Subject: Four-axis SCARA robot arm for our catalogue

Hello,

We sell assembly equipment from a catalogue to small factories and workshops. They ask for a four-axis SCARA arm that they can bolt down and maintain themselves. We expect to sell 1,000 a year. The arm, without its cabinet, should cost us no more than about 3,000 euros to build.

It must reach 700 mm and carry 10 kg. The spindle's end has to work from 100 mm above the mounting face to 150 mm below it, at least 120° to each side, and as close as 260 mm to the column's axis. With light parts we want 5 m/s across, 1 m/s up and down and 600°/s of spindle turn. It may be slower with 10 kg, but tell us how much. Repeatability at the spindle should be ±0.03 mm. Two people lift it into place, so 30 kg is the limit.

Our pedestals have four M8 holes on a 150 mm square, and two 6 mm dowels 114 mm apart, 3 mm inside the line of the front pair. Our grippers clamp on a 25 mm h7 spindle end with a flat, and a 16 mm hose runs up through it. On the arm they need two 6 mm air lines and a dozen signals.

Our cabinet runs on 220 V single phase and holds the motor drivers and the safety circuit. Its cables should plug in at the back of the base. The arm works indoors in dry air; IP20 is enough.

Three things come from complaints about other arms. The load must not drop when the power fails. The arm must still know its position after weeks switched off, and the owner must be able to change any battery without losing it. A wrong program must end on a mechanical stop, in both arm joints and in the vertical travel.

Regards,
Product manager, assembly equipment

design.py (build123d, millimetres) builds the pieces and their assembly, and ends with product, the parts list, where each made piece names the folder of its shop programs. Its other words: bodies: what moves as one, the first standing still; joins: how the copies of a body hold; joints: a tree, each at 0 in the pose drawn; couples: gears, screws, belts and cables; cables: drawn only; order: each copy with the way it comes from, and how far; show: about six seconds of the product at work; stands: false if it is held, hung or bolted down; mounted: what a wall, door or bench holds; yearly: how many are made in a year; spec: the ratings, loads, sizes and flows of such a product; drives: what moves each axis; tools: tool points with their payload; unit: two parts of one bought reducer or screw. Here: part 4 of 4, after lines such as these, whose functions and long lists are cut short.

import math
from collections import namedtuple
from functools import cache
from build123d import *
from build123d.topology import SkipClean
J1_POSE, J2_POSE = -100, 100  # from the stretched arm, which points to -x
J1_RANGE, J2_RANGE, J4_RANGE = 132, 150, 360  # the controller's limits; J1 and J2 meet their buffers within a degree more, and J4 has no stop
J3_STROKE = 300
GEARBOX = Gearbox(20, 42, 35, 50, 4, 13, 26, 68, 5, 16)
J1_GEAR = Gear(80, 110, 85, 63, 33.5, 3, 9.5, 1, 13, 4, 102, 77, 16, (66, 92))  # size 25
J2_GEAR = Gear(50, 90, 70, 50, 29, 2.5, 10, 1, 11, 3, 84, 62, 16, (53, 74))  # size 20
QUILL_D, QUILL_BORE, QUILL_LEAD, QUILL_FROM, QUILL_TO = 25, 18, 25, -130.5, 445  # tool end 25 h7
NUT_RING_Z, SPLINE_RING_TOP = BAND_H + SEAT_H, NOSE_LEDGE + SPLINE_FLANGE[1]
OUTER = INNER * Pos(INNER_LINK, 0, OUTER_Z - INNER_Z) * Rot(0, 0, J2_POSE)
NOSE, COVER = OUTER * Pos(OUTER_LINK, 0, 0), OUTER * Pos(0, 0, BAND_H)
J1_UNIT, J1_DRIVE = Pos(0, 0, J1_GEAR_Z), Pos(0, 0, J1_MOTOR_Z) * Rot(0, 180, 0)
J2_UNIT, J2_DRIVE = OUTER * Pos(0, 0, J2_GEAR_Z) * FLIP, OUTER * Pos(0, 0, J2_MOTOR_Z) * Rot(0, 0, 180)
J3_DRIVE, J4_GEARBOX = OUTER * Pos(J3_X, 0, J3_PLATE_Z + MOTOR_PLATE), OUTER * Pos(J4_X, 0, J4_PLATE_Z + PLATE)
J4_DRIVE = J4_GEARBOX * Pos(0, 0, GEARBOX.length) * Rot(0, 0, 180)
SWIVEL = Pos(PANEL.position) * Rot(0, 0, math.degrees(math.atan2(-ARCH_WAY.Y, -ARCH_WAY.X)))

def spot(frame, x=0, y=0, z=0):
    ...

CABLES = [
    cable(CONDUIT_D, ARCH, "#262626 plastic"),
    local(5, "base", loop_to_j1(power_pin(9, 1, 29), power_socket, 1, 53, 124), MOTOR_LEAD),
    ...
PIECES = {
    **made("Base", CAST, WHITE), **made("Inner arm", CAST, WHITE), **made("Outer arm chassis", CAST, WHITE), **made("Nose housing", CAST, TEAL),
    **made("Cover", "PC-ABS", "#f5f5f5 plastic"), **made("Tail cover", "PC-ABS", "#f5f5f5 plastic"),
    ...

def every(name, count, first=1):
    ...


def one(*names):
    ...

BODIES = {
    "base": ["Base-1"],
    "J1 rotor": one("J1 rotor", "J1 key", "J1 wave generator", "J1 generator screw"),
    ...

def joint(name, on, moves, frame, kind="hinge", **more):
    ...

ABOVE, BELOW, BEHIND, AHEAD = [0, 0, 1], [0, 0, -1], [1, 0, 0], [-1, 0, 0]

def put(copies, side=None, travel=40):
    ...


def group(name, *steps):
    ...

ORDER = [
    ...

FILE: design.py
    group("connector panel", put("Rear panel"), put(every("Standoff", 6), BEHIND), put(one("Power socket", "Signal socket", "User feed-through") + every("Air union", 2), BEHIND),
          put(one("Power socket nut", "Signal socket nut") + every("Air union nut", 2), AHEAD), put(every("Jack post", 2), BEHIND), put(every("Jack post nut", 2), AHEAD),
          put("Cell ledge", AHEAD), put("Cell ledge screw", AHEAD), put("Cell clip", AHEAD), put("Back-up cell", ABOVE, 60), put("Cell clip screw", AHEAD), put("Encoder board", AHEAD), put(every("Board screw", 4), AHEAD),
          put(one("Harness power plug", "Harness user plug"), AHEAD)),
    put("@connector panel", BEHIND, 50), put(every("Rear panel screw", 6), BEHIND), put("Bottom plate", BELOW), put(every("Bottom plate screw", 6), BELOW),
]

product = {
    "name": "Four-axis SCARA robot, 700 mm, 10 kg",
    "yearly": 1000,
    "pieces": PIECES,
    "bodies": BODIES,
    "joins": [*[[f"Stop collar-{k}", "Quill-1", "clamp"] for k in (1, 2)], *[[f"Bumper-{k}", "Quill-1", "press"] for k in (1, 2)],
              *[[f"Stop buffer-{k}", f"Stop post-{k}", "press"] for k in (1, 2)], ["J2 buffer-1", "Outer arm chassis-1", "press"],
              ["Lead bush-1", "Conduit gland-1", "press"], ["Lead bush-2", "Lead bracket-1", "press"],
              *[[copy, "Rear panel-1", "press"] for copy in every("Standoff", 6)], ["Cell clip-1", "Back-up cell-1", "clamp"],
              *[[copy, "User panel-1", "press"] for copy in every("Roof nut", 7) + one("Earth nut") + every("Bracket nut", 2)],
              # Each plug is pushed in and held by its own latch, which is not drawn
              *[[f"{plug}-{k}", f"J{k} {part}-1", "press"] for k in (1, 2, 3, 4) for plug, part in (("Motor plug", "stator"), ("Encoder plug", "encoder"))],
              ["Harness power plug-1", "Power socket-1", "press"], ["Harness user plug-1", "User feed-through-1", "press"]],
    "joints": [
        joint("J1", "base", "inner arm", J1_UNIT, range=[-J1_RANGE - J1_POSE, J1_RANGE - J1_POSE]),
        joint("J2", "inner arm", "outer arm", OUTER, range=[-J2_RANGE - J2_POSE, J2_RANGE - J2_POSE]),
        joint("J4", "outer arm", "spline", NOSE, range=[-J4_RANGE, J4_RANGE]),
        joint("J3", "spline", "quill", NOSE, "slide", range=[-J3_STROKE, 0]),
        joint("J1 rotor", "base", "J1 rotor", J1_DRIVE), joint("J2 rotor", "outer arm", "J2 rotor", J2_DRIVE),
        joint("J3 nut", "outer arm", "J3 nut", NOSE * Pos(0, 0, NUT_RING_Z)), joint("J3 rotor", "outer arm", "J3 rotor", J3_DRIVE),
        joint("J4 output", "outer arm", "J4 output", J4_GEARBOX), joint("J4 rotor", "outer arm", "J4 rotor", J4_DRIVE),
        joint("elbow swivel", "outer arm", "elbow", SWIVEL, slack=True),
    ],
    "couples": [
        {"follows": "J1 rotor", "drive": "J1", "ratio": -J1_GEAR.ratio, "between": one("J1 wave generator", "J1 flexspline"), "unit": True},
        {"follows": "J2 rotor", "drive": "J2", "ratio": J2_GEAR.ratio, "between": one("J2 wave generator", "J2 flexspline"), "unit": True},
        {"follows": "J3 nut", "drive": "J3", "ratio": -360 / QUILL_LEAD, "between": one("Ball nut", "Quill"), "unit": True},
        {"follows": "J3 rotor", "drive": "J3 nut", "between": one("J3 motor pulley", "J3 nut pulley"), "belt": "J3 belt-1"},
        {"follows": "J4 output", "drive": "J4", "between": one("J4 gearbox pulley", "J4 nut pulley"), "belt": "J4 belt-1"},
        {"follows": "J4 rotor", "drive": "J4 output", "ratio": GEARBOX.ratio, "between": one("J4 gearbox input hub", "J4 gearbox output shaft"), "unit": True},
    ],
    # Ratings are the lower of the reducer's and of motor x ratio x efficiency. J3: 0.64 N m x 44 / 30 on a 25 lead, at 90%; its brake holds 550 N.
    # J4: 0.32 N m x 20 x 44 / 20 at 90% would give 12.7; it is held to what its belt bears, 250 N on the nut's pulley.
    # Speeds are each axis's highest. The controller caps the tip at 7.5 m/s, and slows J1 and J2 by payload, elbow angle and quill height,
    # to keep J2's gear within its peak and its bearing within 187 N m: with 10 kg and the elbow square, J1 runs at 230 degrees a second, which asks 32 N m of J2.
    "drives": [
        {"joint": "J1", "by": one("J1 stator", "J1 rotor"), "rated": 82, "peak": 178, "speed": 450, "brake": False},
        {"joint": "J2", "by": one("J2 stator", "J2 rotor"), "rated": 33, "peak": 73, "speed": 720, "brake": False},
        {"joint": "J3", "by": one("J3 stator", "J3 rotor"), "rated": 210, "peak": 630, "speed": 1120, "brake": True, "with": "J4"},
        {"joint": "J4", "by": one("J4 stator", "J4 rotor"), "rated": 8.8, "peak": 16, "speed": 684, "brake": True},
    ],
    "tools": [{"on": "Quill-1", "at": list(spot(NOSE, z=QUILL_FROM)), "payload_kg": 10}],
    "cables": CABLES,
    "order": ORDER,
    "show": [
        {"move": {"J3": -110}, "seconds": 0.6}, {"move": {"J3": 0}, "seconds": 0.5},
        {"move": {"J1": 140, "J2": -160, "elbow swivel": 160, "J4": 200}, "seconds": 1.8},
        {"move": {"J3": -110, "J4": 360}, "seconds": 0.8}, {"move": {"J3": 0}, "seconds": 0.5},
        {"move": {"J1": 0, "J2": 0, "elbow swivel": 0, "J4": 0}, "seconds": 1.8},
    ],
    "stands": False,
    "mounted": ["Base-1"],
    "spec": {"grams": 24400, "volts": 220, "ip": 20, "mates": [["Base-1", "holes 150"]],
             "loads": [{"on": "Quill-1", "newtons": 98, "way": BELOW, "at": list(spot(NOSE, z=QUILL_FROM))}]},
}
